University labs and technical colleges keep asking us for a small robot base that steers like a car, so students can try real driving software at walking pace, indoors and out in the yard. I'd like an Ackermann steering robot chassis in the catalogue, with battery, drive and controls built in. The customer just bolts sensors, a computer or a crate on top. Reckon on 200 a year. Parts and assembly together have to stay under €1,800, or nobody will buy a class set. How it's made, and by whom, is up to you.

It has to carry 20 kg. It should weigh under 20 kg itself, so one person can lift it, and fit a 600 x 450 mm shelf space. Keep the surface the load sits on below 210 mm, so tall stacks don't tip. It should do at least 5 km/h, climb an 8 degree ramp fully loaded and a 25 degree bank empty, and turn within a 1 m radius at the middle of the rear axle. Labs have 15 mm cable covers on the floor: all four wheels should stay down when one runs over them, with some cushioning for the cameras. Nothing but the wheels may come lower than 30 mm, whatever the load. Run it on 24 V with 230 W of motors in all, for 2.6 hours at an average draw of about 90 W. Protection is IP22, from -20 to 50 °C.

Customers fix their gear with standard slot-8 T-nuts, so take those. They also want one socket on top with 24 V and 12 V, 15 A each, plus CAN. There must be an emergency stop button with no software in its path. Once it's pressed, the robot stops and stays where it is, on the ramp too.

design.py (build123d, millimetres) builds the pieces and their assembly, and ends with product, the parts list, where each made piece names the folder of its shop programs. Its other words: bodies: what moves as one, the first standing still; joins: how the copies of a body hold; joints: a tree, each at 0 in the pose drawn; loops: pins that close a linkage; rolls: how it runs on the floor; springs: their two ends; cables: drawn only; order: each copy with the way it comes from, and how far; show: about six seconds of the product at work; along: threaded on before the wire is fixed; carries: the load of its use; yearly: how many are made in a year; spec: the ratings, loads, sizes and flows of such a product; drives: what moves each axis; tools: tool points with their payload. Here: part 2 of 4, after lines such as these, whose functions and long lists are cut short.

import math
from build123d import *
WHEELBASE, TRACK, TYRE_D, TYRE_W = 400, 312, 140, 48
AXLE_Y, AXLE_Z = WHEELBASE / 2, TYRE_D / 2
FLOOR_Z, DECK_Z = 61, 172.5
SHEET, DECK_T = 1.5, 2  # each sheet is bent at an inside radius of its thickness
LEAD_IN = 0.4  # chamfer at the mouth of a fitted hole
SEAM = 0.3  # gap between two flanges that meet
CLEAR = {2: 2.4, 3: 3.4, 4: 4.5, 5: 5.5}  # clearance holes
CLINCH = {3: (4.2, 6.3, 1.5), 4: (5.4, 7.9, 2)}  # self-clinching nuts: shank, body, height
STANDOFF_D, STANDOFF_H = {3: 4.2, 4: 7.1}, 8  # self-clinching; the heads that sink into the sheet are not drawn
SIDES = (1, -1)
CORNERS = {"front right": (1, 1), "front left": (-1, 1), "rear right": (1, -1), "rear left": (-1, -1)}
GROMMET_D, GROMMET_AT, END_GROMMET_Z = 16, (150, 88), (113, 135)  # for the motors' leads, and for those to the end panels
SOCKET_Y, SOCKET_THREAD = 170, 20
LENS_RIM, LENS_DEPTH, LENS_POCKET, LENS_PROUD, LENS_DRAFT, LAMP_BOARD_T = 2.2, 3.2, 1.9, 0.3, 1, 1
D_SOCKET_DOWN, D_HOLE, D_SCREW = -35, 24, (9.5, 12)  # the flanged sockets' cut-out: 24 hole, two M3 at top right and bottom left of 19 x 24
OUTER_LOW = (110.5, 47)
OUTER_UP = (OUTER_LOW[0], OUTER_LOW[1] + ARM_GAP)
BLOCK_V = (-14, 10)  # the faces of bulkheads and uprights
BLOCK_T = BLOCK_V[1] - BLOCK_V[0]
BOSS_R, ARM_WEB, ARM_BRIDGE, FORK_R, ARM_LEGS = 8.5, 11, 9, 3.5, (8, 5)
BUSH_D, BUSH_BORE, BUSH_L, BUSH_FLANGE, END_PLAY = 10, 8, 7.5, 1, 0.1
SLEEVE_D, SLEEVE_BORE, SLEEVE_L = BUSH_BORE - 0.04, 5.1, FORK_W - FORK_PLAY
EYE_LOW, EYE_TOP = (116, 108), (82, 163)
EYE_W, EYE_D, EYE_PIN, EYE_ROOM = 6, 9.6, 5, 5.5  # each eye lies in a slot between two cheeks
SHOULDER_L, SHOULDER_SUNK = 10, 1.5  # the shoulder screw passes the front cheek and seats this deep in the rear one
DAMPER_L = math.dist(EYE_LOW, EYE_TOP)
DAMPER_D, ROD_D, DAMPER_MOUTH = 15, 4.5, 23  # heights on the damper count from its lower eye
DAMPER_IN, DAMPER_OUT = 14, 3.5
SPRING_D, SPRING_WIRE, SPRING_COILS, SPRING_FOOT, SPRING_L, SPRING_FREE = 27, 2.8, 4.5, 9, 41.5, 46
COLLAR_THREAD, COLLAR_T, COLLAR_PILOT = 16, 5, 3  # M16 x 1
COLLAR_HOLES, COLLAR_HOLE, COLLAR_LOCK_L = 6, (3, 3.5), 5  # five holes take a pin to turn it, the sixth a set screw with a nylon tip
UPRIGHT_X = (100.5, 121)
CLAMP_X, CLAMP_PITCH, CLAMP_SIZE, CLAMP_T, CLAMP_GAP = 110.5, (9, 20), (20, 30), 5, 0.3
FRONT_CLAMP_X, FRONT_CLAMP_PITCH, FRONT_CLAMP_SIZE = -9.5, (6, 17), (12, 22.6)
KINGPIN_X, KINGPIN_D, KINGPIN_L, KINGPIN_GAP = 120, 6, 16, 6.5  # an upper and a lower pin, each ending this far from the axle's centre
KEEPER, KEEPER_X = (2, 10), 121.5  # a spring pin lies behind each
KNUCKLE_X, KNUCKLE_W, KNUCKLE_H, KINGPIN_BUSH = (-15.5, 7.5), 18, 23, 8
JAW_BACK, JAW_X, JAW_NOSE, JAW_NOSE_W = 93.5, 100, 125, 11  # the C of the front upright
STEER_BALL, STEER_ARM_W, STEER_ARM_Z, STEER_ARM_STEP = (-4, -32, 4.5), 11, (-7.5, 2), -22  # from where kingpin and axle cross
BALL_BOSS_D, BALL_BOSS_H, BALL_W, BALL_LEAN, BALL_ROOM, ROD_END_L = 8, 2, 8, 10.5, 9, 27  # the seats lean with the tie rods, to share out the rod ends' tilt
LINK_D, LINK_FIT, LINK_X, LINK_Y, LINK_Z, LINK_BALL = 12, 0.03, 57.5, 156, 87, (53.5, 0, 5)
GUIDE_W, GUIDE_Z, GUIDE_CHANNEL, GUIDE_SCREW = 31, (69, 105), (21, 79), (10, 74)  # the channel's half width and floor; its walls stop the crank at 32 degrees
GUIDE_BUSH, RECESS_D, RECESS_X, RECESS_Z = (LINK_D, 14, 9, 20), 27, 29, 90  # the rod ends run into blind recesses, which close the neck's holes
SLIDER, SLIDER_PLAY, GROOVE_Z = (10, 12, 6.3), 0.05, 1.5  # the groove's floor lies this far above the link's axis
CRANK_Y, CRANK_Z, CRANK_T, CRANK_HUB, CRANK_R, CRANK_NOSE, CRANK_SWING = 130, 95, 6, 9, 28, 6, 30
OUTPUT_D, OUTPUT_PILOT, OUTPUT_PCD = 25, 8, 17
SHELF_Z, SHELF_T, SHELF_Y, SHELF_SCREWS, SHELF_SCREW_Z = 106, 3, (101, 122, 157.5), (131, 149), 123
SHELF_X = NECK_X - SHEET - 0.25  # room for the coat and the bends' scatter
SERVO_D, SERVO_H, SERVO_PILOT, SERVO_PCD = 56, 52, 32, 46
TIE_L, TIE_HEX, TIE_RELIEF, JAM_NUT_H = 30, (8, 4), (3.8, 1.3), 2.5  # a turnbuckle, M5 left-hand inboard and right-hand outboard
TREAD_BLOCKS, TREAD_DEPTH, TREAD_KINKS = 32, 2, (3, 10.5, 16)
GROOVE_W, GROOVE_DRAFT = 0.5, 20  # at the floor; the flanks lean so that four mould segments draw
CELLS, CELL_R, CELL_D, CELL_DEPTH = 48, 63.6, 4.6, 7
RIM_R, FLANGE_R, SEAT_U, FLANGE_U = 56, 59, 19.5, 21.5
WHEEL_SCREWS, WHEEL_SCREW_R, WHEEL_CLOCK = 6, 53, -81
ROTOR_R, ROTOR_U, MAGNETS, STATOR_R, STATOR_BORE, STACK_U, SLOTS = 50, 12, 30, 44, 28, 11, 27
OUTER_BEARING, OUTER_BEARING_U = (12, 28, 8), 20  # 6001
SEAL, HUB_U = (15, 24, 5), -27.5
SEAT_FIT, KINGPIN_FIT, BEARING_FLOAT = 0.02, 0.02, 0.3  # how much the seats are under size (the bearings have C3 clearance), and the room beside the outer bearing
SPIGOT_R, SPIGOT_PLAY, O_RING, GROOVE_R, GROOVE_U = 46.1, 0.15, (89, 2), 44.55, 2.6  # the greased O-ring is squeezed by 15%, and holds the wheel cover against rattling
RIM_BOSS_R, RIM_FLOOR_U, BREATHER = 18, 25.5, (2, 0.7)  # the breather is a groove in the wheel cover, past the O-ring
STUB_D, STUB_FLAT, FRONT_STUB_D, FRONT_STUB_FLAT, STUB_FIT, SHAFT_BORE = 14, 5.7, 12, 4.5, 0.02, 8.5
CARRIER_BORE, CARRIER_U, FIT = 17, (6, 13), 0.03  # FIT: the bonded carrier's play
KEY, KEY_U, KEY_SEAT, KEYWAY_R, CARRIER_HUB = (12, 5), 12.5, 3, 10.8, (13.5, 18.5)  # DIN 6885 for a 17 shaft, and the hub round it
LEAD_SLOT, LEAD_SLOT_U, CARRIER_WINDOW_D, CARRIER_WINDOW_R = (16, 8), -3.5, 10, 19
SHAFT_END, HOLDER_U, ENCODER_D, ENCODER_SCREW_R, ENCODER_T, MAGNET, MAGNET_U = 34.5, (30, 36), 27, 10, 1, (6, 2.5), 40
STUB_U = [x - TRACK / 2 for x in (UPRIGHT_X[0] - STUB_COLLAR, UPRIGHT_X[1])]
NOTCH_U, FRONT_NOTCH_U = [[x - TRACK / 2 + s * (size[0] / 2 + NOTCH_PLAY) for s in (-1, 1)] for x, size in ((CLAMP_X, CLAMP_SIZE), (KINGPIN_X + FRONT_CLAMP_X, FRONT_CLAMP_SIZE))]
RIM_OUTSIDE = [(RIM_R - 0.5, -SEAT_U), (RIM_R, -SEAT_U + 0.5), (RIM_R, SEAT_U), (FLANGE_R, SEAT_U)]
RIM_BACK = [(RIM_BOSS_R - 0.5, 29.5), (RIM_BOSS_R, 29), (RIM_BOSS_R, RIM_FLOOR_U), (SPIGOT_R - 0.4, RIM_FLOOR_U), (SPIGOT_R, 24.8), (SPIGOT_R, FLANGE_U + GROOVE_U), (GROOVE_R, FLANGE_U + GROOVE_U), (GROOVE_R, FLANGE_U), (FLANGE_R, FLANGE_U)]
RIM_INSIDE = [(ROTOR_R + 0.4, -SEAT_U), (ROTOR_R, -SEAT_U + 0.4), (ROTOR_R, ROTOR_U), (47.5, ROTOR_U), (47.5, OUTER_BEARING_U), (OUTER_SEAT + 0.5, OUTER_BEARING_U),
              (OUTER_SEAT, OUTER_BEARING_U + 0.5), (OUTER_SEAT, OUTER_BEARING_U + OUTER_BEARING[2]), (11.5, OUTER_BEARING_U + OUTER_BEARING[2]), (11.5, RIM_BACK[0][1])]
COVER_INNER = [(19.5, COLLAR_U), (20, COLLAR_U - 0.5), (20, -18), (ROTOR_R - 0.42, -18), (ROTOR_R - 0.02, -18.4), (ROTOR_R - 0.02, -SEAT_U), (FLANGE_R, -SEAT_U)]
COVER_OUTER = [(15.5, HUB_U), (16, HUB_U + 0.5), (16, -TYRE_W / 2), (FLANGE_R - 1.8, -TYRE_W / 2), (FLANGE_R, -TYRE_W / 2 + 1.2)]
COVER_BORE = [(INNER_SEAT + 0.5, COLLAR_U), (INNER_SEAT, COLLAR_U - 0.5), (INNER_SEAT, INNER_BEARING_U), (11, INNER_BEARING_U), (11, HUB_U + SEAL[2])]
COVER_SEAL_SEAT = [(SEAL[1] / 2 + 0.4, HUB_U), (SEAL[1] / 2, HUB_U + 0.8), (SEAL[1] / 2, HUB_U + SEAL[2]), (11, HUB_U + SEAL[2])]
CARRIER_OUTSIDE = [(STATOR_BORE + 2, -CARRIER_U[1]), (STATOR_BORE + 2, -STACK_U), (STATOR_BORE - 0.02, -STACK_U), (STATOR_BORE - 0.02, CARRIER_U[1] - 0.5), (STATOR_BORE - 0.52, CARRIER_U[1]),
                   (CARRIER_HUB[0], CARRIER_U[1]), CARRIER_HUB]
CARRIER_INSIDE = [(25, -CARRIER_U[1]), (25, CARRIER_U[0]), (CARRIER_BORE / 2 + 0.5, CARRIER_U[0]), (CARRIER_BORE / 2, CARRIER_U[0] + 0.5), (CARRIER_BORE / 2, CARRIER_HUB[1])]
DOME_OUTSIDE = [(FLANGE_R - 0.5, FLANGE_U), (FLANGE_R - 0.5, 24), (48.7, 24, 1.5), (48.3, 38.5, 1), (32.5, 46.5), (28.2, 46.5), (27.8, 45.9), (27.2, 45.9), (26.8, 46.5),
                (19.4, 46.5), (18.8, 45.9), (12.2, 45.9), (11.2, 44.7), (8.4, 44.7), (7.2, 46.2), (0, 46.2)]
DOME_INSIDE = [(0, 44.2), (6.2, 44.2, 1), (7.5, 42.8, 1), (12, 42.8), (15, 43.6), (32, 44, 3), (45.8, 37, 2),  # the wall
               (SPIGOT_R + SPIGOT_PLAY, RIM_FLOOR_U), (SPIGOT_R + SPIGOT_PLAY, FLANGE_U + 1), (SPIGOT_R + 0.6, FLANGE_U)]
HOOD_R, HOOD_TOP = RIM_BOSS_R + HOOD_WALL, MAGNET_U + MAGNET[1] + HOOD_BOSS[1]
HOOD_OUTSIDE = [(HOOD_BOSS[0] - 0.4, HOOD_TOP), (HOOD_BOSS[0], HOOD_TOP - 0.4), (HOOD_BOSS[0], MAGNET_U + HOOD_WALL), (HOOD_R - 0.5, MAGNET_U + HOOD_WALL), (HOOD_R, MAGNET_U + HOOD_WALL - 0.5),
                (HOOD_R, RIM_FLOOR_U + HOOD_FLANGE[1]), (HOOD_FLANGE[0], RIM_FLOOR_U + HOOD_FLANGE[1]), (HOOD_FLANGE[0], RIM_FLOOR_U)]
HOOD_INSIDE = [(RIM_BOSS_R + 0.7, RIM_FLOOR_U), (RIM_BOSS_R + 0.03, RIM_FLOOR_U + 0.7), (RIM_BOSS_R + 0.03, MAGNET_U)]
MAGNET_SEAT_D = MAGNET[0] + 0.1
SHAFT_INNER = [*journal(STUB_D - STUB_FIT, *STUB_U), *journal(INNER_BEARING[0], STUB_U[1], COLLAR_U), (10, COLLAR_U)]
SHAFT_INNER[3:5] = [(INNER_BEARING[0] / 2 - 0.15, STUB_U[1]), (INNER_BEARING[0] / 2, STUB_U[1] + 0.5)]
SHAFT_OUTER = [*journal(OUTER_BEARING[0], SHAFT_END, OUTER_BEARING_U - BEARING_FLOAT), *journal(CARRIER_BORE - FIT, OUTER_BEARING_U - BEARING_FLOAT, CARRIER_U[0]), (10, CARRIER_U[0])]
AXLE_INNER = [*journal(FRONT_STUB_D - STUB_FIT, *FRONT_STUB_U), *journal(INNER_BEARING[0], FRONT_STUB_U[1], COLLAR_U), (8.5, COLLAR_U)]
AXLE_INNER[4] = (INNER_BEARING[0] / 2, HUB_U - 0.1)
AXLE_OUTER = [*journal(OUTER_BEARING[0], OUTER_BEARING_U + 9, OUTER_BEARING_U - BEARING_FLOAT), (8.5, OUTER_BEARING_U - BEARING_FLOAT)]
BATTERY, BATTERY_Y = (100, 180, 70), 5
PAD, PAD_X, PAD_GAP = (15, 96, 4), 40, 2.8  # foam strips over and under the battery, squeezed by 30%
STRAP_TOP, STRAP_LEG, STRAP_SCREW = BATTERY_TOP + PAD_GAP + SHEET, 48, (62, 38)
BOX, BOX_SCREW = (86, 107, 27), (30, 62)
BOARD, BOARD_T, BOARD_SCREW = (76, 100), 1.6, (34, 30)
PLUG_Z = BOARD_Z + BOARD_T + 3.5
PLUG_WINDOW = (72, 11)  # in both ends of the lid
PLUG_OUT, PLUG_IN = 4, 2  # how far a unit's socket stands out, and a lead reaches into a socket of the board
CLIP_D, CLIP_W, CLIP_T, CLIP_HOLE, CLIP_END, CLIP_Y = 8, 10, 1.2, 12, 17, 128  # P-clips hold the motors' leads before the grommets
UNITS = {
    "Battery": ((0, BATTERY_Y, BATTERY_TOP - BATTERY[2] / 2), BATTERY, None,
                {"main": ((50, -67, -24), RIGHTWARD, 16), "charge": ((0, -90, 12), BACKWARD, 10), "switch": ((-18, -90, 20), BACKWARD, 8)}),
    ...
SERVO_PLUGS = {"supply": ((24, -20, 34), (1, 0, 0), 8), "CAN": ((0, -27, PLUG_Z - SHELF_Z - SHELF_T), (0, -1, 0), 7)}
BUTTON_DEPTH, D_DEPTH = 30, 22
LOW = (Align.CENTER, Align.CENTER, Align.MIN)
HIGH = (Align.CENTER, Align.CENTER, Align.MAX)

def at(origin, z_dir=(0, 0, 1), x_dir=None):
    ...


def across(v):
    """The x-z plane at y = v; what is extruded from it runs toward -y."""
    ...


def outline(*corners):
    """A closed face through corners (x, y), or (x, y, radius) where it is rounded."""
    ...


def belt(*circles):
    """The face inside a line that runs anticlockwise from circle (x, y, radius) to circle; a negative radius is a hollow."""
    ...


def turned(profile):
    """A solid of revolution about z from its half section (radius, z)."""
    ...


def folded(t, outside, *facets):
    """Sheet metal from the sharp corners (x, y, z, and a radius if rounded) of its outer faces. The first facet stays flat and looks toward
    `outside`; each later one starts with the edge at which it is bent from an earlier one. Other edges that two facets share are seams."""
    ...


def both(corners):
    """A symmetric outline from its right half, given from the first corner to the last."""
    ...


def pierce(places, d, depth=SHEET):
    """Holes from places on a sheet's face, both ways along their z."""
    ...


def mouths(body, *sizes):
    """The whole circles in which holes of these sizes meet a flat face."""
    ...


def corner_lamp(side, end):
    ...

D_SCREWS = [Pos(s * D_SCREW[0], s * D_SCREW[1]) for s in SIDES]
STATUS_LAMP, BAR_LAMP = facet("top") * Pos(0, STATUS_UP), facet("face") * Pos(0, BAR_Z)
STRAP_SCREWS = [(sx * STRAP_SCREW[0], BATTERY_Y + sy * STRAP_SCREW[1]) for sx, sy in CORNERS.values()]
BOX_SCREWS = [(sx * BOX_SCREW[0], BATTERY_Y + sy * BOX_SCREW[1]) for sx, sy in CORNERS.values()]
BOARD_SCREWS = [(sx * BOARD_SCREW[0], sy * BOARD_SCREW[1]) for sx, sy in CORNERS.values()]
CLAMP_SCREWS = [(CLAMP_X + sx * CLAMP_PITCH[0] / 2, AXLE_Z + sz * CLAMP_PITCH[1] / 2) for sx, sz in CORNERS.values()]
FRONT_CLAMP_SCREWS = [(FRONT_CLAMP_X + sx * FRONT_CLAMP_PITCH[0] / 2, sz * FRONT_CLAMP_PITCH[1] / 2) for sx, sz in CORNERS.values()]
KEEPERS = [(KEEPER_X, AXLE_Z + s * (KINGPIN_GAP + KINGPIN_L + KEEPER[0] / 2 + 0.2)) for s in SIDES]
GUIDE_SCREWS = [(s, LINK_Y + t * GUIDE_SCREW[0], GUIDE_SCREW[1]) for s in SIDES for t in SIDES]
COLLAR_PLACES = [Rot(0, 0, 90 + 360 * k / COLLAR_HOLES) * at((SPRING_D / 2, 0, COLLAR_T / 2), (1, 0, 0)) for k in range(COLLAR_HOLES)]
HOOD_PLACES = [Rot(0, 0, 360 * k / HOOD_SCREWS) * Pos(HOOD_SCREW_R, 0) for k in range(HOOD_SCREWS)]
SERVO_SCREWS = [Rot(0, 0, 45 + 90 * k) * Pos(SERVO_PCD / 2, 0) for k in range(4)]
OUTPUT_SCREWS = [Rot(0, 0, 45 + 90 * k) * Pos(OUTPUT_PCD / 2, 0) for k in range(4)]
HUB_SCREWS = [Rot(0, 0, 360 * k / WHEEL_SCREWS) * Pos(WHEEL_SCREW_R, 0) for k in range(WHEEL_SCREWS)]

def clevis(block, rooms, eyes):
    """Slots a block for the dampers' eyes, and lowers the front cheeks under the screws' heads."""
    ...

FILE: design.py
def make_pivot_sleeve():
    return turned([(SLEEVE_BORE / 2, 0), (SLEEVE_D / 2 - 0.3, 0), (SLEEVE_D / 2, 0.3), (SLEEVE_D / 2, SLEEVE_L - 0.3), (SLEEVE_D / 2 - 0.3, SLEEVE_L), (SLEEVE_BORE / 2, SLEEVE_L)])


def eye_step():
    """The corner of an upright that is slotted for the damper's lower eye."""
    way = (Vector(EYE_LOW) - Vector(OUTER_UP)).normalized()
    foot, along = Vector(EYE_LOW) - way * EYE_ROOM, Vector(way.Y, -way.X) * 20
    return [tuple(p)[:2] for p in (foot - along, foot + along, foot + along + way * 15, foot - along + way * 15)]


def upright(profile):
    with BuildPart() as block:
        with BuildSketch(across(BLOCK_V[1])):
            add(profile)
            with Locations(OUTER_LOW, OUTER_UP):
                Circle(BUSH_D / 2, mode=Mode.SUBTRACT)
        extrude(amount=BLOCK_T)
        chamfer(mouths(block, BUSH_D), LEAD_IN)
    return clevis(block.part, [eye_step()], [EYE_LOW])


def rear_upright_outline():
    inner, outer = UPRIGHT_X
    return belt((*OUTER_LOW, BOSS_R), (outer - 3, AXLE_Z - 13, 3), (*EYE_LOW, outer - EYE_LOW[0]), (*OUTER_UP, BOSS_R), (inner + 3, AXLE_Z + 13, 3), (inner + 3, AXLE_Z - 13, 3))


def make_rear_left_upright():
    with BuildPart() as block:
        add(upright(rear_upright_outline()))
        with BuildSketch(across(BLOCK_V[1])), Locations((CLAMP_X, AXLE_Z)):
            Rectangle(30, CLAMP_SIZE[1] + 1)  # the clamp's bed lies below the shaft's flat
        extrude(amount=BLOCK_V[1] - STUB_FLAT + CLAMP_GAP, mode=Mode.SUBTRACT)
        pierce([at((CLAMP_X, 0, AXLE_Z), (1, 0, 0))], STUB_D, 15)
        pierce([at((x, 0, z), (0, 1, 0)) for x, z in CLAMP_SCREWS], 4, BLOCK_T)  # tapped M4
    return block.part


def make_rear_right_upright():
    with BuildPart() as block:
        add(mirror(make_rear_left_upright(), Plane.YZ, mode=Mode.PRIVATE))
    return block.part


def make_axle_clamp():
    with BuildPart() as clamp:
        with BuildSketch():
            RectangleRounded(*CLAMP_SIZE, 3)
            with GridLocations(*CLAMP_PITCH, 2, 2):
                Circle(CLEAR[4] / 2, mode=Mode.SUBTRACT)
        extrude(amount=CLAMP_T)
    return clamp.part


def front_clamp_blank():
    with BuildPart() as clamp:
        with BuildSketch():
            RectangleRounded(*FRONT_CLAMP_SIZE, 2)
        extrude(amount=CLAMP_T)
    return clamp.part


def make_front_axle_clamp():
    with BuildPart() as clamp:
        add(front_clamp_blank())
        with GridLocations(*FRONT_CLAMP_PITCH, 2, 2):
            Hole(CLEAR[3] / 2)
    return clamp.part


JAW_Z = [AXLE_Z + s * (KNUCKLE_H / 2 + BUSH_FLANGE + END_PLAY) for s in (-1, 1)]
KINGPIN_TOP = 102  # the bore runs out in the damper's slot


def front_upright_outline():
    foot = OUTER_LOW[1] - BOSS_R
    return belt((*OUTER_LOW, BOSS_R), (JAW_NOSE - 1, foot + 1, 1), (JAW_NOSE - 1, JAW_Z[0] - 1, 1), (JAW_X + 4.5, JAW_Z[0] + 4.5, -4.5), (JAW_X + 4.5, JAW_Z[1] - 4.5, -4.5),
                (JAW_NOSE - 1, JAW_Z[1] + 1, 1), (JAW_NOSE - 3, OUTER_UP[1], 3), (*EYE_LOW, 5), (*OUTER_UP, BOSS_R), (JAW_BACK + 3, AXLE_Z + 10, 3), (JAW_BACK + 3, AXLE_Z - 4.5, 3))


def make_front_right_upright():
    with BuildPart() as block:
        add(upright(front_upright_outline()))
        with Locations(*[(KINGPIN_X + 10, s * (JAW_NOSE_W / 2 + 10), 0) for s in SIDES]):
            Box(20, 20, DECK_Z, align=LOW, mode=Mode.SUBTRACT)  # the jaws' noses are narrow, to clear the steered wheel
        with Locations((KINGPIN_X, 0, 0)):
            Cylinder((KINGPIN_D - KINGPIN_FIT) / 2, KINGPIN_TOP, align=LOW, mode=Mode.SUBTRACT)
        pierce([at((x, 0, z), (0, 1, 0)) for x, z in KEEPERS], KEEPER[0], JAW_NOSE_W)
    return block.part


def make_front_left_upright():
    with BuildPart() as block:
        add(mirror(make_front_right_upright(), Plane.YZ, mode=Mode.PRIVATE))
    return block.part


def ball_seat(ball, side=1):
    """The face of the leaning boss under a rod end's ball."""
    return Pos(side * ball[0], *ball[1:]) * Rot(0, side * BALL_LEAN, 0) * Pos(0, 0, -BALL_W / 2)


def with_ball_seat(part, seat, room):
    """Lowers a piece round a rod end's boss, within room (x0, y0, x1, y1) of the seat, and taps the boss M5."""
    x0, y0, x1, y1 = room
    with BuildPart() as body:
        add(part)
        with BuildSketch(Plane(seat).offset(-BALL_BOSS_H)):
            add(outline((x0, y0), (x1, y0), (x1, y1), (x0, y1)))
            Circle(BALL_BOSS_D / 2, mode=Mode.SUBTRACT)
        extrude(amount=BALL_W, mode=Mode.SUBTRACT)
        with Locations(seat):
            Cylinder(BALL_BOSS_D / 2, BALL_W, align=LOW, mode=Mode.SUBTRACT)
        pierce([seat], 5, 10)
    return body.part


def knuckle_outlines():
    """The body, and the body with its steering arm."""
    (inner, outer), half, (x, y, _) = KNUCKLE_X, KNUCKLE_W / 2, ball_seat(STEER_BALL).position
    body = [(outer - 1, -half + 1, 1), (outer - 1, half - 1, 1), (inner + 1, half - 1, 1), (inner + 2, -half + 2, 2)]
    root = x * (half + 5) / -y - 1
    arm = [(root - STEER_ARM_W / 2 - 4.5, -half - 5, -4.5), (x, y, STEER_ARM_W / 2), (root + STEER_ARM_W / 2 + 4.5, -half - 5, -4.5)]
    return belt(*body), belt(*body, *arm)


FRONT_BED, FRONT_BED_X, FRONT_THREADS = FRONT_STUB_FLAT - CLAMP_GAP, FRONT_CLAMP_X + FRONT_CLAMP_SIZE[0] / 2 + CLAMP_GAP, (6.5, 8.5)  # depths of thread and hole


def make_right_knuckle():
    """Its origin is where kingpin and axle cross."""
    body, whole = knuckle_outlines()
    with BuildPart() as knuckle:
        extrude(body, KNUCKLE_H / 2, both=True)
        with BuildSketch(Plane.XY.offset(STEER_ARM_Z[0])):
            add(whole)
        extrude(amount=STEER_ARM_Z[1] - STEER_ARM_Z[0])
        pierce([(0, 0, 0)], KINGPIN_BUSH, KNUCKLE_H)
        pierce([at((0, 0, 0), (1, 0, 0))], FRONT_STUB_D, KNUCKLE_H)
        chamfer([e for e in mouths(knuckle, KINGPIN_BUSH, FRONT_STUB_D) if e.arc_center.X > -1], LEAD_IN)
        with Locations((FRONT_BED_X, FRONT_BED, 0)):
            Box(20, 10, 2 * KNUCKLE_H, align=(Align.MAX, Align.MIN, Align.CENTER), mode=Mode.SUBTRACT)  # the clamp's bed lies below the axle's flat
        with Locations(*[at((x, FRONT_BED, z), (0, 1, 0)) for x, z in FRONT_CLAMP_SCREWS]):
            Cylinder(1.5, FRONT_THREADS[0], align=HIGH, mode=Mode.SUBTRACT)  # tapped M3
            Cylinder(1.25, FRONT_THREADS[1], align=HIGH, mode=Mode.SUBTRACT)
    return with_ball_seat(knuckle.part, ball_seat(STEER_BALL), (-15, -15, 15, STEER_ARM_STEP - STEER_BALL[1]))


def make_left_knuckle():
    with BuildPart() as knuckle:
        add(mirror(make_right_knuckle(), Plane.YZ, mode=Mode.PRIVATE))
    return knuckle.part


def make_crank():
    with BuildPart() as crank:
        extrude(belt((0, 0, OUTPUT_D / 2 + 1), (0, CRANK_R, CRANK_NOSE)), CRANK_T)
        Cylinder(OUTPUT_D / 2, CRANK_HUB, align=LOW)
        Hole(OUTPUT_PILOT / 2)
        with Locations((0, CRANK_R)):
            Hole((KINGPIN_D - KINGPIN_FIT) / 2)
        with Locations(*OUTPUT_SCREWS):
            Hole(CLEAR[4] / 2)
    return crank.part


SLIDER_BORE = KINGPIN_D + 0.03


def make_slider():
    """It runs greased, on the crank's pin and in the link's groove."""
    with BuildPart() as block:
        with BuildSketch():
            RectangleRounded(SLIDER[0] - SLIDER_PLAY, SLIDER[1], 1)
            Circle(SLIDER_BORE / 2, mode=Mode.SUBTRACT)
        extrude(amount=SLIDER[2])
        chamfer(mouths(block, SLIDER_BORE), LEAD_IN)
    return block.part


LINK_END = [((LINK_D - LINK_FIT) / 2 - 0.8, LINK_X), ((LINK_D - LINK_FIT) / 2, LINK_X - 0.8)]


def make_centre_link():
    """Along x."""
    with BuildPart() as link:
        with BuildSketch():
            add(outline(*both([(LINK_X, 0), *[(x, r) for r, x in LINK_END]])))
        revolve(axis=Axis.X)
        with Locations((0, 0, GROOVE_Z)):
            Box(SLIDER[0], LINK_D, LINK_D, align=LOW, mode=Mode.SUBTRACT)
    part = link.part
    for s in SIDES:
        part = with_ball_seat(part, ball_seat(LINK_BALL, s), (-s * BALL_ROOM, -LINK_D, s * BALL_ROOM, LINK_D))
    return part


GUIDE_THREADS = (8, 11)  # depths of thread and hole


def make_link_guide():
    """Its origin is the middle of the link's axis."""
    low, high = [z - LINK_Z for z in GUIDE_Z]
    with BuildPart() as guide:
        with Locations((0, 0, low)):
            Box(2 * SHELF_X, GUIDE_W, high - low, align=LOW)
        with Locations((0, 0, GUIDE_CHANNEL[1] - LINK_Z)):
            Box(2 * GUIDE_CHANNEL[0], GUIDE_W, high - low, align=LOW, mode=Mode.SUBTRACT)
        with Locations(*[at((s * RECESS_X, 0, RECESS_Z - LINK_Z), (s, 0, 0)) for s in SIDES]):
            Cylinder(RECESS_D / 2, SHELF_X, align=LOW, mode=Mode.SUBTRACT)
        pierce([at((0, 0, 0), (1, 0, 0))], GUIDE_BUSH[1], SHELF_X)
        chamfer([e for e in mouths(guide, GUIDE_BUSH[1]) if abs(e.arc_center.X) > GUIDE_CHANNEL[0] + 1], LEAD_IN)
        with Locations(*[at((s * SHELF_X, y - LINK_Y, z - LINK_Z), (s, 0, 0)) for s, y, z in GUIDE_SCREWS]):
            Cylinder(2, GUIDE_THREADS[0], align=HIGH, mode=Mode.SUBTRACT)  # tapped M4
            Cylinder(1.65, GUIDE_THREADS[1], align=HIGH, mode=Mode.SUBTRACT)
    return guide.part


def make_servo_shelf():
    half, (rear, wall, front), top = SHELF_X, SHELF_Y, SHELF_SCREW_Z + 7
    floor = both([(22, rear, SHELF_Z, 5), (34, wall, SHELF_Z, 4), (half, wall, SHELF_Z), (half, front, SHELF_Z)])
    flanges = [[(s * half, wall, SHELF_Z), (s * half, front, SHELF_Z), (s * half, front, top, 3), (s * half, wall, top, 3)] for s in SIDES]
    with BuildPart() as shelf:
        add(folded(SHELF_T, (0, 0, -1), floor, *flanges))
        pierce([(0, CRANK_Y, SHELF_Z)], SERVO_PILOT + 0.4, SHELF_T)
        pierce([Pos(0, CRANK_Y, SHELF_Z) * place for place in SERVO_SCREWS], CLEAR[4], SHELF_T)
        pierce([at((s * half, y, SHELF_SCREW_Z), (1, 0, 0)) for s in SIDES for y in SHELF_SCREWS], CLINCH[4][0], SHELF_T)
    return shelf.part


TIE_SHOULDER = TIE_HEX[1] / 2
TIE_END = [(2, TIE_L / 2), (2.5, TIE_L / 2 - 0.5), (2.5, TIE_SHOULDER + TIE_RELIEF[1]), (TIE_RELIEF[0] / 2, TIE_SHOULDER + TIE_RELIEF[1]), (TIE_RELIEF[0] / 2, TIE_SHOULDER)]  # M5


def make_tie_rod():
    """The left-hand thread is at +z."""
    with BuildPart() as rod:
        add(turned([(0, TIE_L / 2), *TIE_END, *[(r, -z) for r, z in TIE_END[::-1]], (0, -TIE_L / 2)]))
        with BuildSketch():
            RegularPolygon(TIE_HEX[0] / 2, 6, major_radius=False)
        extrude(amount=TIE_SHOULDER, both=True)
    return rod.part


def make_spring():
    with BuildPart() as spring:
        Cylinder(SPRING_D / 2, SPRING_L, align=LOW)
        Cylinder(SPRING_D / 2 - SPRING_WIRE, SPRING_L, align=LOW, mode=Mode.SUBTRACT)
    return spring.part


SPRING_PILOT_R = SPRING_D / 2 - SPRING_WIRE - 0.3
COLLAR_OUTSIDE = [(SPRING_PILOT_R - 0.4, -COLLAR_PILOT), (SPRING_PILOT_R, -COLLAR_PILOT + 0.4), (SPRING_PILOT_R, 0), (SPRING_D / 2, 0), (SPRING_D / 2, COLLAR_T)]


def make_preload_collar():
    with BuildPart() as collar:
        add(turned([(COLLAR_THREAD / 2, -COLLAR_PILOT), *COLLAR_OUTSIDE, (COLLAR_THREAD / 2, COLLAR_T)]))
        pierce(COLLAR_PLACES[1:], COLLAR_HOLE[0], COLLAR_HOLE[1] - 0.1)
        pierce(COLLAR_PLACES[:1], 3, SPRING_D / 4)  # tapped M3
    return collar.part


# ================================================================ wheels
def tread_grooves():
    """As (u, along the tread): the stepped groove from shoulder to shoulder, and the short one that closes the middle zigzag half a pitch on."""
    quarter, (middle, first, second) = math.pi * TYRE_D / TREAD_BLOCKS / 4, TREAD_KINKS
    half = [(middle, -quarter), (first, -quarter), (second, quarter), (TYRE_W / 2 + 1, quarter)]
    grooves = []
    for line in ([(-u, -t) for u, t in half[::-1]] + half, [(-middle, -quarter), (middle, quarter)]):
        ways = [(Vector(b) - Vector(a)).normalized() for a, b in zip(line, line[1:])]
        mitres = [(a + b).cross(Vector(0, 0, 1)) * (GROOVE_W / 2 / (1 + a.dot(b))) for a, b in zip(ways[:1] + ways, ways + ways[-1:])]
        grooves.append(outline(*[tuple(Vector(p) + m * s)[:2] for s in SIDES for p, m in list(zip(line, mitres))[::s]]))
    return grooves


def make_tyre():
    r, half = TYRE_D / 2, TYRE_W / 2
    with BuildPart() as tyre:
        with BuildSketch(Plane.XZ):
            with BuildLine():
                wall = [(r - 2.2, half), (FLANGE_R + 0.8, half), (FLANGE_R + 0.1, SEAT_U), (RIM_R + 0.05, SEAT_U)]
                Polyline(*wall, *[(x, -u) for x, u in wall[::-1]])
                ThreePointArc((r - 0.5, half - 1.7), (r, 0), (r - 0.5, -half + 1.7))
                for s in SIDES:
                    RadiusArc((r - 2.2, s * half), (r - 0.5, s * (half - 1.7)), s * 1.8)
            make_face()
        revolve(axis=Axis.Z)
        floor = Plane(origin=(r - TREAD_DEPTH, 0, 0), x_dir=(0, 0, 1), z_dir=(1, 0, 0))
        for k, groove in enumerate(tread_grooves()):
            cutter = extrude(floor * groove, TREAD_DEPTH + 0.2, taper=-GROOVE_DRAFT, mode=Mode.PRIVATE)
            with PolarLocations(0, TREAD_BLOCKS, start_angle=k * 180 / TREAD_BLOCKS):
                add(cutter, mode=Mode.SUBTRACT)
        for side in SIDES:
            with BuildSketch(Plane.XY.offset(side * half)):
                with PolarLocations(CELL_R, CELLS):
                    Circle(CELL_D / 2)
                with PolarLocations(CELL_R, CELLS, start_angle=180 / CELLS):
                    Rectangle(6, 1.3)
            extrude(amount=-side * CELL_DEPTH, mode=Mode.SUBTRACT)
    return tyre.part


RIM_THREADS = (9, 11.5), (6.5, 8.5)  # depths of thread and hole, for the hub cover and for the wheel cover


def make_rim():
    with BuildPart() as rim:
        add(turned([*RIM_OUTSIDE, *RIM_BACK[::-1], *RIM_INSIDE[::-1]]))
        for places, (thread, hole) in (([Pos(0, 0, -SEAT_U) * p for p in HUB_SCREWS], RIM_THREADS[0]), ([at((WHEEL_SCREW_R, 0, FLANGE_U), (0, 0, -1))], RIM_THREADS[1])):
            with Locations(*places):
                Cylinder(1.5, thread, align=LOW, mode=Mode.SUBTRACT)  # tapped M3
                Cylinder(1.25, hole, align=LOW, mode=Mode.SUBTRACT)
        pierce([Pos(0, 0, RIM_FLOOR_U) * place for place in HOOD_PLACES], 3, RIM_FLOOR_U - OUTER_BEARING_U)  # tapped M3
    return rim.part


SINK_D, SUNK = 7.4, 0.35  # countersink for ISO 10642 M3, and how far the head lies below the face


def make_hub_cover():
    """Its face is closed against the rim with flange sealant, which is not drawn"""
    with BuildPart() as cover:
        add(turned([*COVER_OUTER, *COVER_INNER[::-1], *COVER_BORE, *COVER_SEAL_SEAT[-2::-1]]))
        with Locations(*[p * at((0, 0, -TYRE_W / 2), (0, 0, -1)) for p in HUB_SCREWS]):
            CounterSinkHole(CLEAR[3] / 2, SINK_D / 2, counter_sink_angle=90)
    return cover.part


def make_hub_cap():
    """It closes the hub, with flange sealant, and on a motor wheel carries the encoder's magnet, so that a knock on the wheel cover reaches neither."""
    with BuildPart() as cap:
        add(turned([(0, HOOD_TOP), *HOOD_OUTSIDE, *HOOD_INSIDE, (MAGNET_SEAT_D / 2, MAGNET_U), (MAGNET_SEAT_D / 2, MAGNET_U + MAGNET[1]), (0, MAGNET_U + MAGNET[1])]))
        with Locations(*HOOD_PLACES):
            Hole(CLEAR[3] / 2)
    return cap.part


def dome_room():
    """The room in the wheel cover, with its breather, which lies opposite the screw."""
    (width, depth), bore = BREATHER, SPIGOT_R + SPIGOT_PLAY
    with BuildPart() as room:
        add(turned([*DOME_INSIDE, (0, FLANGE_U)]))
        with BuildSketch(Plane.XZ):
            add(outline((1 - bore, FLANGE_U), (-FLANGE_R, FLANGE_U), (-FLANGE_R, FLANGE_U + depth), (-bore - depth, FLANGE_U + depth), (0.2 - bore - depth, RIM_FLOOR_U + 1), (1 - bore, RIM_FLOOR_U + 2)))
        extrude(amount=width / 2, both=True)
    return room.part


def make_wheel_cover():
    with BuildPart() as cover:
        add(turned([*DOME_OUTSIDE, (0, FLANGE_U)]))
        add(dome_room(), mode=Mode.SUBTRACT)
        with Locations((WHEEL_SCREW_R, 0, TYRE_W / 2)):
            CounterSinkHole(CLEAR[3] / 2, 6.8 / 2, counter_sink_angle=90)
    return cover.part


def notch(flat, ends):
    with Locations((flat + 2, 0, ends[0])):
        Box(4, STUB_D, ends[1] - ends[0], align=LOW, mode=Mode.SUBTRACT)

def make_motor_shaft():
    """The clamp's notch, the slot for the motor's leads and the keyway face +x."""
    with BuildPart() as shaft:
        add(turned([(SHAFT_BORE / 2, STUB_U[0]), *SHAFT_INNER, *SHAFT_OUTER[::-1], (SHAFT_BORE / 2, SHAFT_END)]))
        notch(STUB_FLAT, NOTCH_U)
        with BuildSketch(Plane.YZ), Locations((0, LEAD_SLOT_U)):
            SlotOverall(*LEAD_SLOT, rotation=90)
        extrude(amount=12, mode=Mode.SUBTRACT)
        with BuildSketch(Plane.YZ.offset(CARRIER_BORE / 2 - KEY_SEAT)), Locations((0, KEY_U)):
            SlotOverall(*KEY, rotation=90)
        extrude(amount=KEY[1], mode=Mode.SUBTRACT)
    return shaft.part


def make_stub_axle():
    with BuildPart() as axle:
        add(turned([(0, AXLE_INNER[0][1]), *AXLE_INNER, *AXLE_OUTER[::-1], (0, AXLE_OUTER[0][1])]))
        notch(FRONT_STUB_FLAT, FRONT_NOTCH_U)
    return axle.part


def make_stator_carrier():
    with BuildPart() as carrier:
        add(turned([*CARRIER_OUTSIDE, *CARRIER_INSIDE[::-1]]))
        with PolarLocations(CARRIER_WINDOW_R, 3):
            Hole(CARRIER_WINDOW_D / 2)
        with Locations((KEYWAY_R / 2, 0, KEY_U)):
            Box(KEYWAY_R, KEY[1], 2 * KEY[0], mode=Mode.SUBTRACT)
    return carrier.part


HOLDER_BORE, HOLDER_FOOT, SET_SCREW_U, SET_SCREW_L = OUTER_BEARING[0] + 0.04, OUTER_BEARING_U + OUTER_BEARING[2], 33, 6
HOLDER_OUTSIDE = [(8, HOLDER_FOOT), (8, HOLDER_U[0]), (ENCODER_D / 2, HOLDER_U[0]), (ENCODER_D / 2, HOLDER_U[1])]
HOLDER_INSIDE = [(HOLDER_BORE / 2 + LEAD_IN, HOLDER_FOOT), (HOLDER_BORE / 2, HOLDER_FOOT + LEAD_IN), (HOLDER_BORE / 2, HOLDER_U[1])]
SET_SCREW = at((0, OUTER_BEARING[0] / 2 + SET_SCREW_L, SET_SCREW_U), (0, 1, 0))


def make_encoder_holder():
    """It stops on the bearing's inner ring, which sets the sensor's gap; a set screw locks its angle."""
    with BuildPart() as holder:
        add(turned([*HOLDER_OUTSIDE, *HOLDER_INSIDE[::-1]]))
        pierce([SET_SCREW], 3, SET_SCREW_L + 1.5)  # tapped M3
        with PolarLocations(ENCODER_SCREW_R, 2):
            Hole(1)  # tapped M2
    return holder.part


def make_encoder_board():
    with BuildPart() as board:
        Cylinder(ENCODER_D / 2, ENCODER_T, align=LOW)
        with PolarLocations(ENCODER_SCREW_R, 2):
            Hole(1.1)
    return board.part


# ================================================================ battery clamp and control box
def make_battery_clamp():
    x, foot = BATTERY[0] / 2 + SHEET + 0.5, FLOOR_Z + STANDOFF_H + SHEET
    rear, front = [BATTERY_Y + s * (BATTERY[1] / 2 + SHEET + 0.5) for s in (-1, 1)]
    near, far = BATTERY_Y - STRAP_LEG, BATTERY_Y + STRAP_LEG
    legs = [[(s * x, near, STRAP_TOP), (s * x, far, STRAP_TOP), (s * x, far, foot), (s * x, near, foot)] for s in SIDES]
    feet = [[(s * x, near, foot), (s * x, far, foot), (s * (STRAP_SCREW[0] + 5), far, foot, 3), (s * (STRAP_SCREW[0] + 5), near, foot, 3)] for s in SIDES]
    lips = [both([(40, y, STRAP_TOP), (40, y, STRAP_TOP - 13, 3)]) for y in (rear, front)]
    with BuildPart() as clamp:
        add(folded(SHEET, (0, 0, 1), both([(x, rear, STRAP_TOP), (x, front, STRAP_TOP)]), *legs, *feet, *lips))
        pierce([(x, y, foot) for x, y in STRAP_SCREWS], CLEAR[4])
        pierce([(x, y, STRAP_TOP) for x, y in BOX_SCREWS], CLINCH[3][0])
    return clamp.part


def make_battery_pad():
    with BuildPart() as foam:
        with BuildSketch():
            RectangleRounded(*PAD[:2], 3)
        extrude(amount=PAD[2])
    return foam.part


def make_control_box():
    """A tray with two side walls; the lid brings the end walls."""
    x, y, foot = BOX[0] / 2, BOX[1] / 2, BOX_SCREW[1] + 6
    walls = [[(s * x, -y, 0), (s * x, y, 0), (s * x, y, BOX[2]), (s * x, -y, BOX[2])] for s in SIDES]
    with BuildPart() as box:
        add(folded(SHEET, (0, 0, -1), both([(x, -foot, 0), (x, foot, 0)]), *walls))
        pierce([(x, y, 0) for x, y in BOARD_SCREWS], STANDOFF_D[3])
        pierce([(x, y - BATTERY_Y, 0) for x, y in BOX_SCREWS], CLEAR[3])
    return box.part


def make_control_lid():
    x, y, foot, z = BOX[0] / 2 - SHEET - SEAM, BOX[1] / 2, BOX_SCREW[1] + 6, 2 * SHEET
    walls = [[(-x, s * y, BOX[2]), (x, s * y, BOX[2]), (x, s * y, z + 3), (x - 2, s * y, z + 1.5), (x - 2, s * y, z), (2 - x, s * y, z), (2 - x, s * y, z + 1.5), (-x, s * y, z + 3)] for s in SIDES]
    feet = [both([(x - 2, s * y, z), (x - 2, s * foot, z, 3)]) for s in SIDES]
    with BuildPart() as lid:
        add(folded(SHEET, (0, 0, 1), both([(x, -y, BOX[2]), (x, y, BOX[2])]), *walls, *feet))
        pierce([(x, y - BATTERY_Y, z) for x, y in BOX_SCREWS], CLEAR[3])
        with BuildSketch(Plane.XZ), Locations((0, PLUG_Z + 0.5 - STRAP_TOP)):
            RectangleRounded(*PLUG_WINDOW, 3)
        extrude(amount=y, both=True, mode=Mode.SUBTRACT)
    return lid.part


def make_control_board():
    with BuildPart() as board:
        with BuildSketch():
            RectangleRounded(*BOARD, 2)
            with Locations(*BOARD_SCREWS):
                Circle(1.6, mode=Mode.SUBTRACT)
        extrude(amount=BOARD_T)
    return board.part


# ================================================================ bought parts
def screw(d, length, head, key, socket_top):
    """A socket screw from its head's half section; the shank points to -z."""
    with BuildPart() as body:
        add(turned([(0, -length), (0.38 * d, -length), (d / 2, 0.12 * d - length), *head, (0, socket_top)]))
        with BuildSketch(Plane.XY.offset(socket_top)):
            RegularPolygon(key / 2, 6, major_radius=False)
        extrude(amount=-0.36 * d, mode=Mode.SUBTRACT)
    return body.part


def make_cap_screw(d, length):
    r, key = {2: (1.9, 1.5), 3: (2.75, 2.5), 4: (3.5, 3), 5: (4.25, 4)}[d]
    return screw(d, length, [(d / 2, 0), (r, 0), (r, 0.9 * d), (0.9 * r, d)], key, d)


def make_button_screw(d, length):
    r, h, key = 0.95 * d, 0.55 * d, {3: 2, 4: 2.5}[d]
    return screw(d, length, [(d / 2, 0), (r, 0), (r, 0.15 * h), (0.82 * r, 0.62 * h, d * 0.8), (0.42 * r, h)], key, h)


def make_countersunk_screw(length):
    return screw(3, length, [(1.5, -1.86), (3.36, 0)], 2, 0)


SHOULDER_HEAD, SHOULDER_NECK, SHOULDER_THREAD = (9, 4), (3, 2), 8  # diameter and length; the M4 thread's length includes the neck


def make_shoulder_screw():
    """Its origin is the foot of the shoulder, which a damper's eye turns on."""
    (head, height), (neck, neck_l), r, top = SHOULDER_HEAD, SHOULDER_NECK, EYE_PIN / 2 - 0.01, SHOULDER_L
    shank = [(2, -neck_l), (neck / 2, -neck_l), (neck / 2, 0), (r - 0.15, 0), (r, 0.15), (r, top - 1), (r - 0.15, top - 1), (r - 0.15, top)]
    return screw(4, SHOULDER_THREAD, [*shank, (head / 2, top), (head / 2, top + height - 0.4), (head / 2 - 0.4, top + height)], 2.5, top + height)


NYLON_TIP = (1.5, 0.75)


def make_collar_screw():
    """Its origin is the end of the tip, which is drawn in one with it"""
    (tip, out), length = NYLON_TIP, COLLAR_LOCK_L
    with BuildPart() as body:
        add(turned([(0, 0), (tip / 2, 0), (tip / 2, out), (1.2, out), (1.5, out + 0.3), (1.5, length - 0.3), (1.2, length), (0, length)]))
        with BuildSketch(Plane.XY.offset(length)):
            RegularPolygon(0.75, 6, major_radius=False)
        extrude(amount=-1.8, mode=Mode.SUBTRACT)
    return body.part


def make_dowel():
    r = KINGPIN_D / 2
    return turned([(0, 0), (r - 0.6, 0), (r, 0.6), (r, KINGPIN_L - 0.6), (r - 0.6, KINGPIN_L), (0, KINGPIN_L)])


def make_tapping_screw():
    return turned([(0, -9.5), (0.3, -9.5), (1.45, -7.2), (1.45, 0), (2.75, 0), (2.75, 1.4), (1.8, 2.4), (0, 2.4)])


def ring(bore, d, low, high):
    return turned([(bore / 2, low), (d / 2, low), (d / 2, high), (bore / 2, high)])


def make_clinch_nut(d):
    shank, body, height = CLINCH[d]
    return turned([(d / 2, -0.9), (shank / 2, -0.9), (shank / 2, 0), (body / 2, 0), (body / 2, height), (d / 2, height)])


def nut(d, flats, height):
    with BuildPart() as body:
        with BuildSketch():
            RegularPolygon(flats / 2, 6, major_radius=False, rotation=30)
            Circle(d / 2, mode=Mode.SUBTRACT)
        extrude(amount=height)
    return body.part


def make_bush(bore, d, length, flange):
    return turned([(bore / 2, BUSH_FLANGE - length), (d / 2 - 0.4, BUSH_FLANGE - length), (d / 2, BUSH_FLANGE - length + 0.8), (d / 2, 0), (flange / 2, 0), (flange / 2, BUSH_FLANGE), (bore / 2, BUSH_FLANGE)])


def make_bearing_ring(size, outer):
    bore, d, width = size
    race = bore + 0.32 * (d - bore)
    inside, seat = (race + 0.1, d) if outer else (race, bore)
    return turned([(inside / 2, 0), (seat / 2, 0, 0.3), (seat / 2, width, 0.3), (inside / 2, width)])


def make_seal():
    r, outer, w = SEAL[0] / 2, SEAL[1] / 2, SEAL[2]
    return turned([(r + 1.1, 0), (outer - 0.3, 0), (outer, 0.5), (outer, w), (outer - 1.2, w), (outer - 1.2, 1.4), (r + 1.8, 1.4), (r + 1.8, w - 0.3), (r + 1.1, w - 0.3), (r, 0.72 * w), (r + 1, 1.4)])


def make_grommet():
    return turned([(6, 2), (10.5, 2, 0.8), (10.5, 0), (GROMMET_D / 2, 0), (GROMMET_D / 2, -SHEET), (10.5, -SHEET), (10.5, -SHEET - 2, 0.8), (6, -SHEET - 2)])


def make_cable_clip():
    """Drawn shut: its lower leg lies on z = 0, and the cable runs along y."""
    r, bend = (CLIP_D + CLIP_T) / 2, 1 + CLIP_T / 2
    loop_z, leg_z = r + CLIP_T / 2, 1.5 * CLIP_T + 0.2
    fall = math.degrees(math.asin((loop_z - leg_z - bend) / (r + bend)))
    bend_x = (r + bend) * math.cos(math.radians(fall))
    with BuildPart() as band:
        with BuildLine(Plane.XZ) as path:
            Line((CLIP_END, CLIP_T / 2), (0, CLIP_T / 2))
            CenterArc((0, loop_z), r, -90, -270 - fall)
            CenterArc((bend_x, leg_z + bend), bend, 180 - fall, 90 + fall)
            Line((bend_x, leg_z), (CLIP_END, leg_z))
        with BuildSketch(Plane(origin=(CLIP_END, 0, CLIP_T / 2), x_dir=(0, 1, 0), z_dir=(-1, 0, 0))):
            Rectangle(CLIP_W, CLIP_T)
        sweep(path=path.line)
        pierce([(CLIP_HOLE, 0, 0)], 4.4, 5)
        fillet(band.edges().filter_by(Axis.Z).group_by(Axis.X)[-1], 4)
    return band.part


def make_key():
    with BuildPart() as key:
        with BuildSketch():
            SlotOverall(*KEY)
        extrude(amount=KEY[1])
    return key.part


def make_spring_pin():
    (d, length), wall = KEEPER, 0.4
    with BuildPart() as pin:
        add(turned([(d / 2 - wall, 0), (d / 2 - 0.2, 0), (d / 2, -0.45), (d / 2, 0.45 - length), (d / 2 - 0.2, -length), (d / 2 - wall, -length)]))
        with Locations((0, -d / 2, 0)):
            Box(0.24, d, length, align=HIGH, mode=Mode.SUBTRACT)
    return pin.part


BALL_D, ROD_END_EYE, ROD_END_SHANK, ROD_END_THREAD = 11.11, (16, 6), 9, 11


def make_rod_end():
    with BuildPart() as body:
        Cylinder(ROD_END_EYE[0] / 2, ROD_END_EYE[1], rotation=(90, 0, 0))
        fillet(body.edges().filter_by(GeomType.CIRCLE), 0.9)
        with BuildSketch(Plane.XY.offset(-ROD_END_L)):
            RegularPolygon(ROD_END_SHANK / 2, 6, major_radius=False)
        extrude(amount=4)
        with Locations((0, 0, -ROD_END_L)):
            Cylinder(ROD_END_SHANK / 2, ROD_END_L - 6.8, align=LOW)
            Cylinder(2.5, ROD_END_THREAD, align=LOW, mode=Mode.SUBTRACT)  # tapped M5
        with Locations(*[(0, s * ROD_END_EYE[1] / 2, 0) for s in SIDES]):
            Cylinder(6.3, 0.6, rotation=(90, 0, 0), mode=Mode.SUBTRACT)  # the race lies a little below the eye's faces
        Sphere(BALL_D / 2 + 0.03, mode=Mode.SUBTRACT)
    return body.part


def make_rod_end_ball():
    with BuildPart() as ball:
        Sphere(BALL_D / 2)
        Box(BALL_D, BALL_W, BALL_D, mode=Mode.INTERSECT)
        Cylinder(2.5, BALL_W, rotation=(90, 0, 0), mode=Mode.SUBTRACT)
    return ball.part


def eye(z, neck):
    """A damper's eye at z, on a neck of that length and sense."""
    with BuildPart() as body:
        with Locations((0, 0, z + neck / 2)):
            Box(6, EYE_W - 0.2, abs(neck))
        with Locations(at((0, 0, z), (0, 1, 0))):
            Cylinder(EYE_D / 2, EYE_W - 0.2)
            Hole(EYE_PIN / 2 + 0.03)
    return body.part


GUIDE_TOP, THREAD_FOOT, DAMPER_TOP = DAMPER_MOUTH + 4, 40, 56.5


def make_damper_body():
    r = DAMPER_D / 2
    with BuildPart() as body:
        add(turned([(ROD_D / 2 + 0.03, DAMPER_MOUTH), (r - 1, DAMPER_MOUTH), (r, DAMPER_MOUTH + 1), (r, THREAD_FOOT), (COLLAR_THREAD / 2, THREAD_FOOT), (COLLAR_THREAD / 2, DAMPER_TOP - 0.8),
                    (r - 1, DAMPER_TOP), (0, DAMPER_TOP), (0, 53), (6, 53), (6, GUIDE_TOP), (ROD_D / 2 + 0.03, GUIDE_TOP)]))
        add(eye(DAMPER_L, DAMPER_TOP - DAMPER_L - 1))
    return body.part


def make_damper_rod():
    piston, buffer = GUIDE_TOP + DAMPER_OUT, DAMPER_MOUTH - DAMPER_IN
    with BuildPart() as rod:
        add(turned([(0, 5.6), (3.5, 5.6), (3.5, 7.5), (5, 7.5), (5, buffer), (ROD_D / 2, buffer), (ROD_D / 2, piston), (5.95, piston), (5.95, piston + 4), (0, piston + 4)]))
        add(eye(0, 6))
    return rod.part


def make_spring_seat():
    bore = SPRING_PILOT_R
    return turned([(3.5, 5.6), (8, 5.6), (SPRING_D / 2, SPRING_FOOT - 1.2), (SPRING_D / 2, SPRING_FOOT), (bore, SPRING_FOOT), (bore, SPRING_FOOT + 1.5), (bore - 0.5, SPRING_FOOT + 2), (9, SPRING_FOOT + 2), (8, 7.5), (3.5, 7.5)])


TOOTH_W, YOKE_R, SHOE_R, END_TURN = 4.2, 32, 42.5, 4


def make_stator():
    with BuildPart() as stack:
        with BuildSketch():
            Circle(STATOR_R)
            Circle(SHOE_R, mode=Mode.SUBTRACT)
            with PolarLocations(STATOR_R, SLOTS, start_angle=180 / SLOTS):
                Rectangle(6, 2, mode=Mode.SUBTRACT)
            with PolarLocations((YOKE_R + SHOE_R) / 2, SLOTS):
                Rectangle(SHOE_R - YOKE_R + 1, TOOTH_W)
            Circle(YOKE_R)
            Circle(STATOR_BORE, mode=Mode.SUBTRACT)
        extrude(amount=STACK_U, both=True)
    return stack.part


def make_winding():
    """27 coils, and the ring on which they meet the phase leads."""
    with BuildPart() as coil:
        with BuildSketch(Plane.YZ.offset(YOKE_R + 0.3)):
            RectangleRounded(7.2, 2 * (STACK_U + END_TURN), 3)
            Rectangle(TOOTH_W, 2 * STACK_U, mode=Mode.SUBTRACT)
        extrude(amount=SHOE_R - YOKE_R - 0.8)
    with BuildPart() as winding:
        add(ring(38, 2 * YOKE_R + 4, CARRIER_U[1] + 0.5, CARRIER_U[1] + 2.5))
        with PolarLocations(0, SLOTS):
            add(coil.part)
    return winding.part


HALL_U, HALL_T, HALL_TONGUE = CARRIER_U[1] + 2.5, 1, (15, 8)  # where the tongue begins, and its width
HALL_PITCH = 3 * 360 / SLOTS  # a sensor in every third slot, so that their signals lie 120 electrical degrees apart


def make_hall_board():
    """An arc with a tongue for the lead. It lies on the winding's ring; its three sensors reach into slots of the stator."""
    first, middle_r = 180 / SLOTS - HALL_PITCH, (YOKE_R + STATOR_R) / 2
    arc = CenterArc((0, 0), middle_r, first - 180 / SLOTS, 2 * HALL_PITCH + 360 / SLOTS)
    with BuildPart() as board:
        with BuildSketch(Plane.XY.offset(HALL_U)):
            SlotArc(arc, STATOR_R - YOKE_R)
            with Locations((HALL_TONGUE[0], 0)):
                Rectangle(middle_r - HALL_TONGUE[0], HALL_TONGUE[1], align=(Align.MIN, Align.CENTER))
        extrude(amount=HALL_T)
        with BuildSketch(Plane.XY.offset(HALL_U)), PolarLocations((SHOE_R + STATOR_R) / 2, 3, first, 3 * HALL_PITCH):
            Rectangle(1.3, 1.8)
        extrude(amount=-8)
    return board.part


def make_rotor():
    with BuildPart() as rotor:
        with BuildSketch():
            Circle(ROTOR_R - 0.03)
            Circle(STATOR_R + 0.5, mode=Mode.SUBTRACT)
            with PolarLocations(STATOR_R + 1, MAGNETS):
                Rectangle(4, 1.2, mode=Mode.SUBTRACT)
        extrude(amount=ROTOR_U, both=True)
    return rotor.part


def sockets(plugs):
    for place, way, d in plugs.values():
        with Locations(at(place, way)):
            Cylinder(d / 2, 2 * PLUG_OUT)


def make_unit(name):
    centre, size, pitch, plugs = UNITS[name]
    with BuildPart() as unit:
        Box(*size)
        fillet(unit.edges().filter_by(Axis.X if pitch else Axis.Z), 3)
        side = math.copysign(1, centre[0])
        if name in ("Motor driver", "Converter", "Brake resistor"):  # cooling fins
            with BuildSketch(Plane.YZ.offset(-side * size[0] / 2)), Locations((0, -5 * (name == "Converter"))), GridLocations(0, 7, 1, int(size[2] // 7) - 2):
                Rectangle(size[1] - 12, 4)
            extrude(amount=side * 5, mode=Mode.SUBTRACT)
        sockets(plugs)
        if pitch:
            pierce([at((side * size[0] / 2, s * pitch / 2, 0), (1, 0, 0)) for s in SIDES], 4, 8)
    return unit.part


def make_servo():
    """Its mounting face is z = 0; the output points down."""
    with BuildPart() as case:
        add(turned([(0, 6), (OUTPUT_D / 2 + 0.05, 6), (OUTPUT_D / 2 + 0.05, -SHELF_T), (SERVO_PILOT / 2, -SHELF_T), (SERVO_PILOT / 2, 0), (SERVO_D / 2, 0), (SERVO_D / 2, 24),
                    (SERVO_D / 2 - 2, 24), (SERVO_D / 2 - 2, SERVO_H, 2), (0, SERVO_H)]))
        with Locations((0, -20, 38)):
            Box(48, 14, 20)  # driver and encoder housing
        sockets(SERVO_PLUGS)
        pierce(SERVO_SCREWS, 4, 8)
    return case.part


OUTPUT_FACE = CRANK_Z + CRANK_HUB - SHELF_Z - SHELF_T


def make_servo_output():
    with BuildPart() as output:
        add(turned([(0, OUTPUT_FACE - 4), (OUTPUT_PILOT / 2 - 0.4, OUTPUT_FACE - 4), (OUTPUT_PILOT / 2 - 0.02, OUTPUT_FACE - 3.6), (OUTPUT_PILOT / 2 - 0.02, OUTPUT_FACE), (OUTPUT_D / 2, OUTPUT_FACE), (OUTPUT_D / 2, 5.9), (0, 5.9)]))
        pierce([Pos(0, 0, OUTPUT_FACE) * place for place in OUTPUT_SCREWS], 4, 9)
    return output.part


def button_body(collar, room, floor):
    return turned([(0, floor), (room, floor), (room, collar), (12, collar), (12.5, collar - 0.6), (12.5, 0), (11, 0), (11, -16), (10, -16), (10, -BUTTON_DEPTH), (0, -BUTTON_DEPTH)])


STOP_TRAVEL, POWER_TRAVEL = 3, 2.5


def make_stop_body():
    return button_body(6, 7.05, -2 - STOP_TRAVEL)


def make_stop_head():
    with BuildPart() as head:
        add(turned([(0, -2), (7, -2), (7, 11), (12.7, 11), (12.7, 6), (14, 6), (14, 15.5, 1.2), (0, 16)]))
        with BuildSketch(Plane.XY.offset(6)), PolarLocations(14, 40):
            RegularPolygon(0.5, 4)  # straight knurl
        extrude(amount=8, mode=Mode.SUBTRACT)
    return head.part


POWER_KEY_R, POWER_RING_R = 5.3, 7.8


def make_power_body():
    return button_body(4.5, POWER_RING_R, -POWER_TRAVEL)


def make_power_ring():
    return ring(2 * POWER_KEY_R + 0.1, 2 * POWER_RING_R, -POWER_TRAVEL, 4.6)


def make_power_key():
    return turned([(0, 0), (POWER_KEY_R, 0), (POWER_KEY_R, 4.7, 0.3), (0, 4.7)])


def make_payload_socket():
    return turned([(0, -25), (SOCKET_THREAD / 2, -25), (SOCKET_THREAD / 2, 0), (16, 0), (16, 2.5, 0.6), (12.5, 2.5), (12.5, 9.5), (10, 9.5), (10, 1), (0, 1)])


def make_payload_cap():
    with BuildPart() as cap:
        add(turned([(0, 9.5), (12.5, 9.5), (12.5, 2.5), (14.7, 2.5), (14.7, 9.5), (17.2, 10.3), (17.2, 11.8), (0, 11.8)]))
        with BuildSketch(Plane.XY.offset(10.3)), Locations((0, -18)):
            SlotOverall(14, 8, rotation=90)
        extrude(amount=1.5)
    return cap.part


D_FLANGE, D_FLANGE_T = (26, 31), 3


def d_socket(barrel, latch):
    with BuildPart() as socket:
        with BuildSketch():
            RectangleRounded(*D_FLANGE, 3.5)
        extrude(amount=D_FLANGE_T)
        with Locations(*[p * Pos(0, 0, D_FLANGE_T) for p in D_SCREWS]):
            Hole(CLEAR[3] / 2)
        Cylinder(D_HOLE / 2 - 0.2, D_DEPTH, align=HIGH)
        Cylinder(9, barrel, align=LOW)
        with Locations((0, D_FLANGE[1] / 2 + 1.5, 0)):
            Box(D_FLANGE[0], 4, 8, align=LOW)  # rain hood and hinge
        with Locations((11, 2, 0)):
            Box(3, 7, latch, align=LOW)  # release latch
    return socket.part


def make_charging_socket():
    return d_socket(19, 8.5)


def make_charging_cap():
    return turned([(0, 19), (9, 19), (9, 9), (10.3, 9), (10.3, 19), (13.5, 19.5), (13.5, 23, 1), (0, 23)])


def make_service_socket():
    return d_socket(6, 5.8)


def make_service_flap():
    with BuildPart() as flap:
        with BuildSketch(Plane.XY.offset(6)):
            Circle(10.5)
            with Locations((0, 11)):
                Rectangle(12, 8)
            with Locations((0, -11)):
                RectangleRounded(9, 8, 2)
        extrude(amount=2.5)
    return flap.part


# ================================================================ places
END = {1: Rot(0, 0, 0), -1: Rot(0, 0, 180)}  # what is drawn for the front, turned to either end
REAR = END[-1]
FOUR, FRONT, BACK = list(CORNERS.values()), list(CORNERS.values())[:2], list(CORNERS.values())[2:]


def spot(corner, xz, v=0.0):
    return (corner[0] * xz[0], corner[1] * (AXLE_Y + v), xz[1])


def lengthwise(corner, xz, v, way=1):
    return at(spot(corner, xz, v), (0, way * corner[1], 0))


def wheel(corner, clock=WHEEL_CLOCK):
    turn = math.radians(clock)
    return at(spot(corner, (TRACK / 2, AXLE_Z)), (corner[0], 0, 0), (0, corner[0] * math.cos(turn), math.sin(turn)))


def shaft(corner):
    """A shaft's notch faces its clamp."""
    return wheel(corner, 90 - 90 * corner[0] * corner[1])


def wishbone(corner, inner, outer):
    a, b = Vector(spot(corner, inner)), Vector(spot(corner, outer))
    return at((a + b) / 2, (b - a).cross(Vector(0, corner[1], 0)), b - a)


def damper(corner):
    low, top = Vector(spot(corner, EYE_LOW)), Vector(spot(corner, EYE_TOP))
    return at(low, top - low, Vector(0, 1, 0).cross(top - low))


def collar_lock(corner):
    """The tip of the collar's set screw, on the damper's thread."""
    return damper(corner) * Pos(0, 0, SPRING_FOOT + SPRING_L) * COLLAR_PLACES[0] * Pos(0, 0, (COLLAR_THREAD - SPRING_D) / 2)


def seats(side):
    """The bosses under a tie rod's inner and outer ball."""
    return LINK * ball_seat(LINK_BALL, side), Pos(side * KINGPIN_X, AXLE_Y, AXLE_Z) * ball_seat(STEER_BALL, side)


def balls(side):
    return [(seat * ON_SEAT).position for seat in seats(side)]


def rod_end(ball, other):
    return at(ball, ball - other, Vector(0, 0, 1).cross(ball - other))


LINK, ON_SEAT = Pos(0, LINK_Y, LINK_Z), Pos(0, 0, BALL_W / 2) * Rot(90, 0, 0)
CRANK_PIN = Pos(0, CRANK_Y + CRANK_R, LINK_Z + GROOVE_Z)
BALLS = [balls(s) for s in SIDES]
LAMPS = [END[end] * corner_lamp(side * end, end) for side, end in FOUR] + [REAR * STATUS_LAMP]
BEHIND_LENS = Pos(0, 0, -SHEET - LENS_DEPTH - LAMP_BOARD_T)
SERVO = Pos(0, CRANK_Y, SHELF_Z + SHELF_T)
PAYLOAD = Pos(0, SOCKET_Y, DECK_Z)
DOWN = Rot(180, 0, 0)
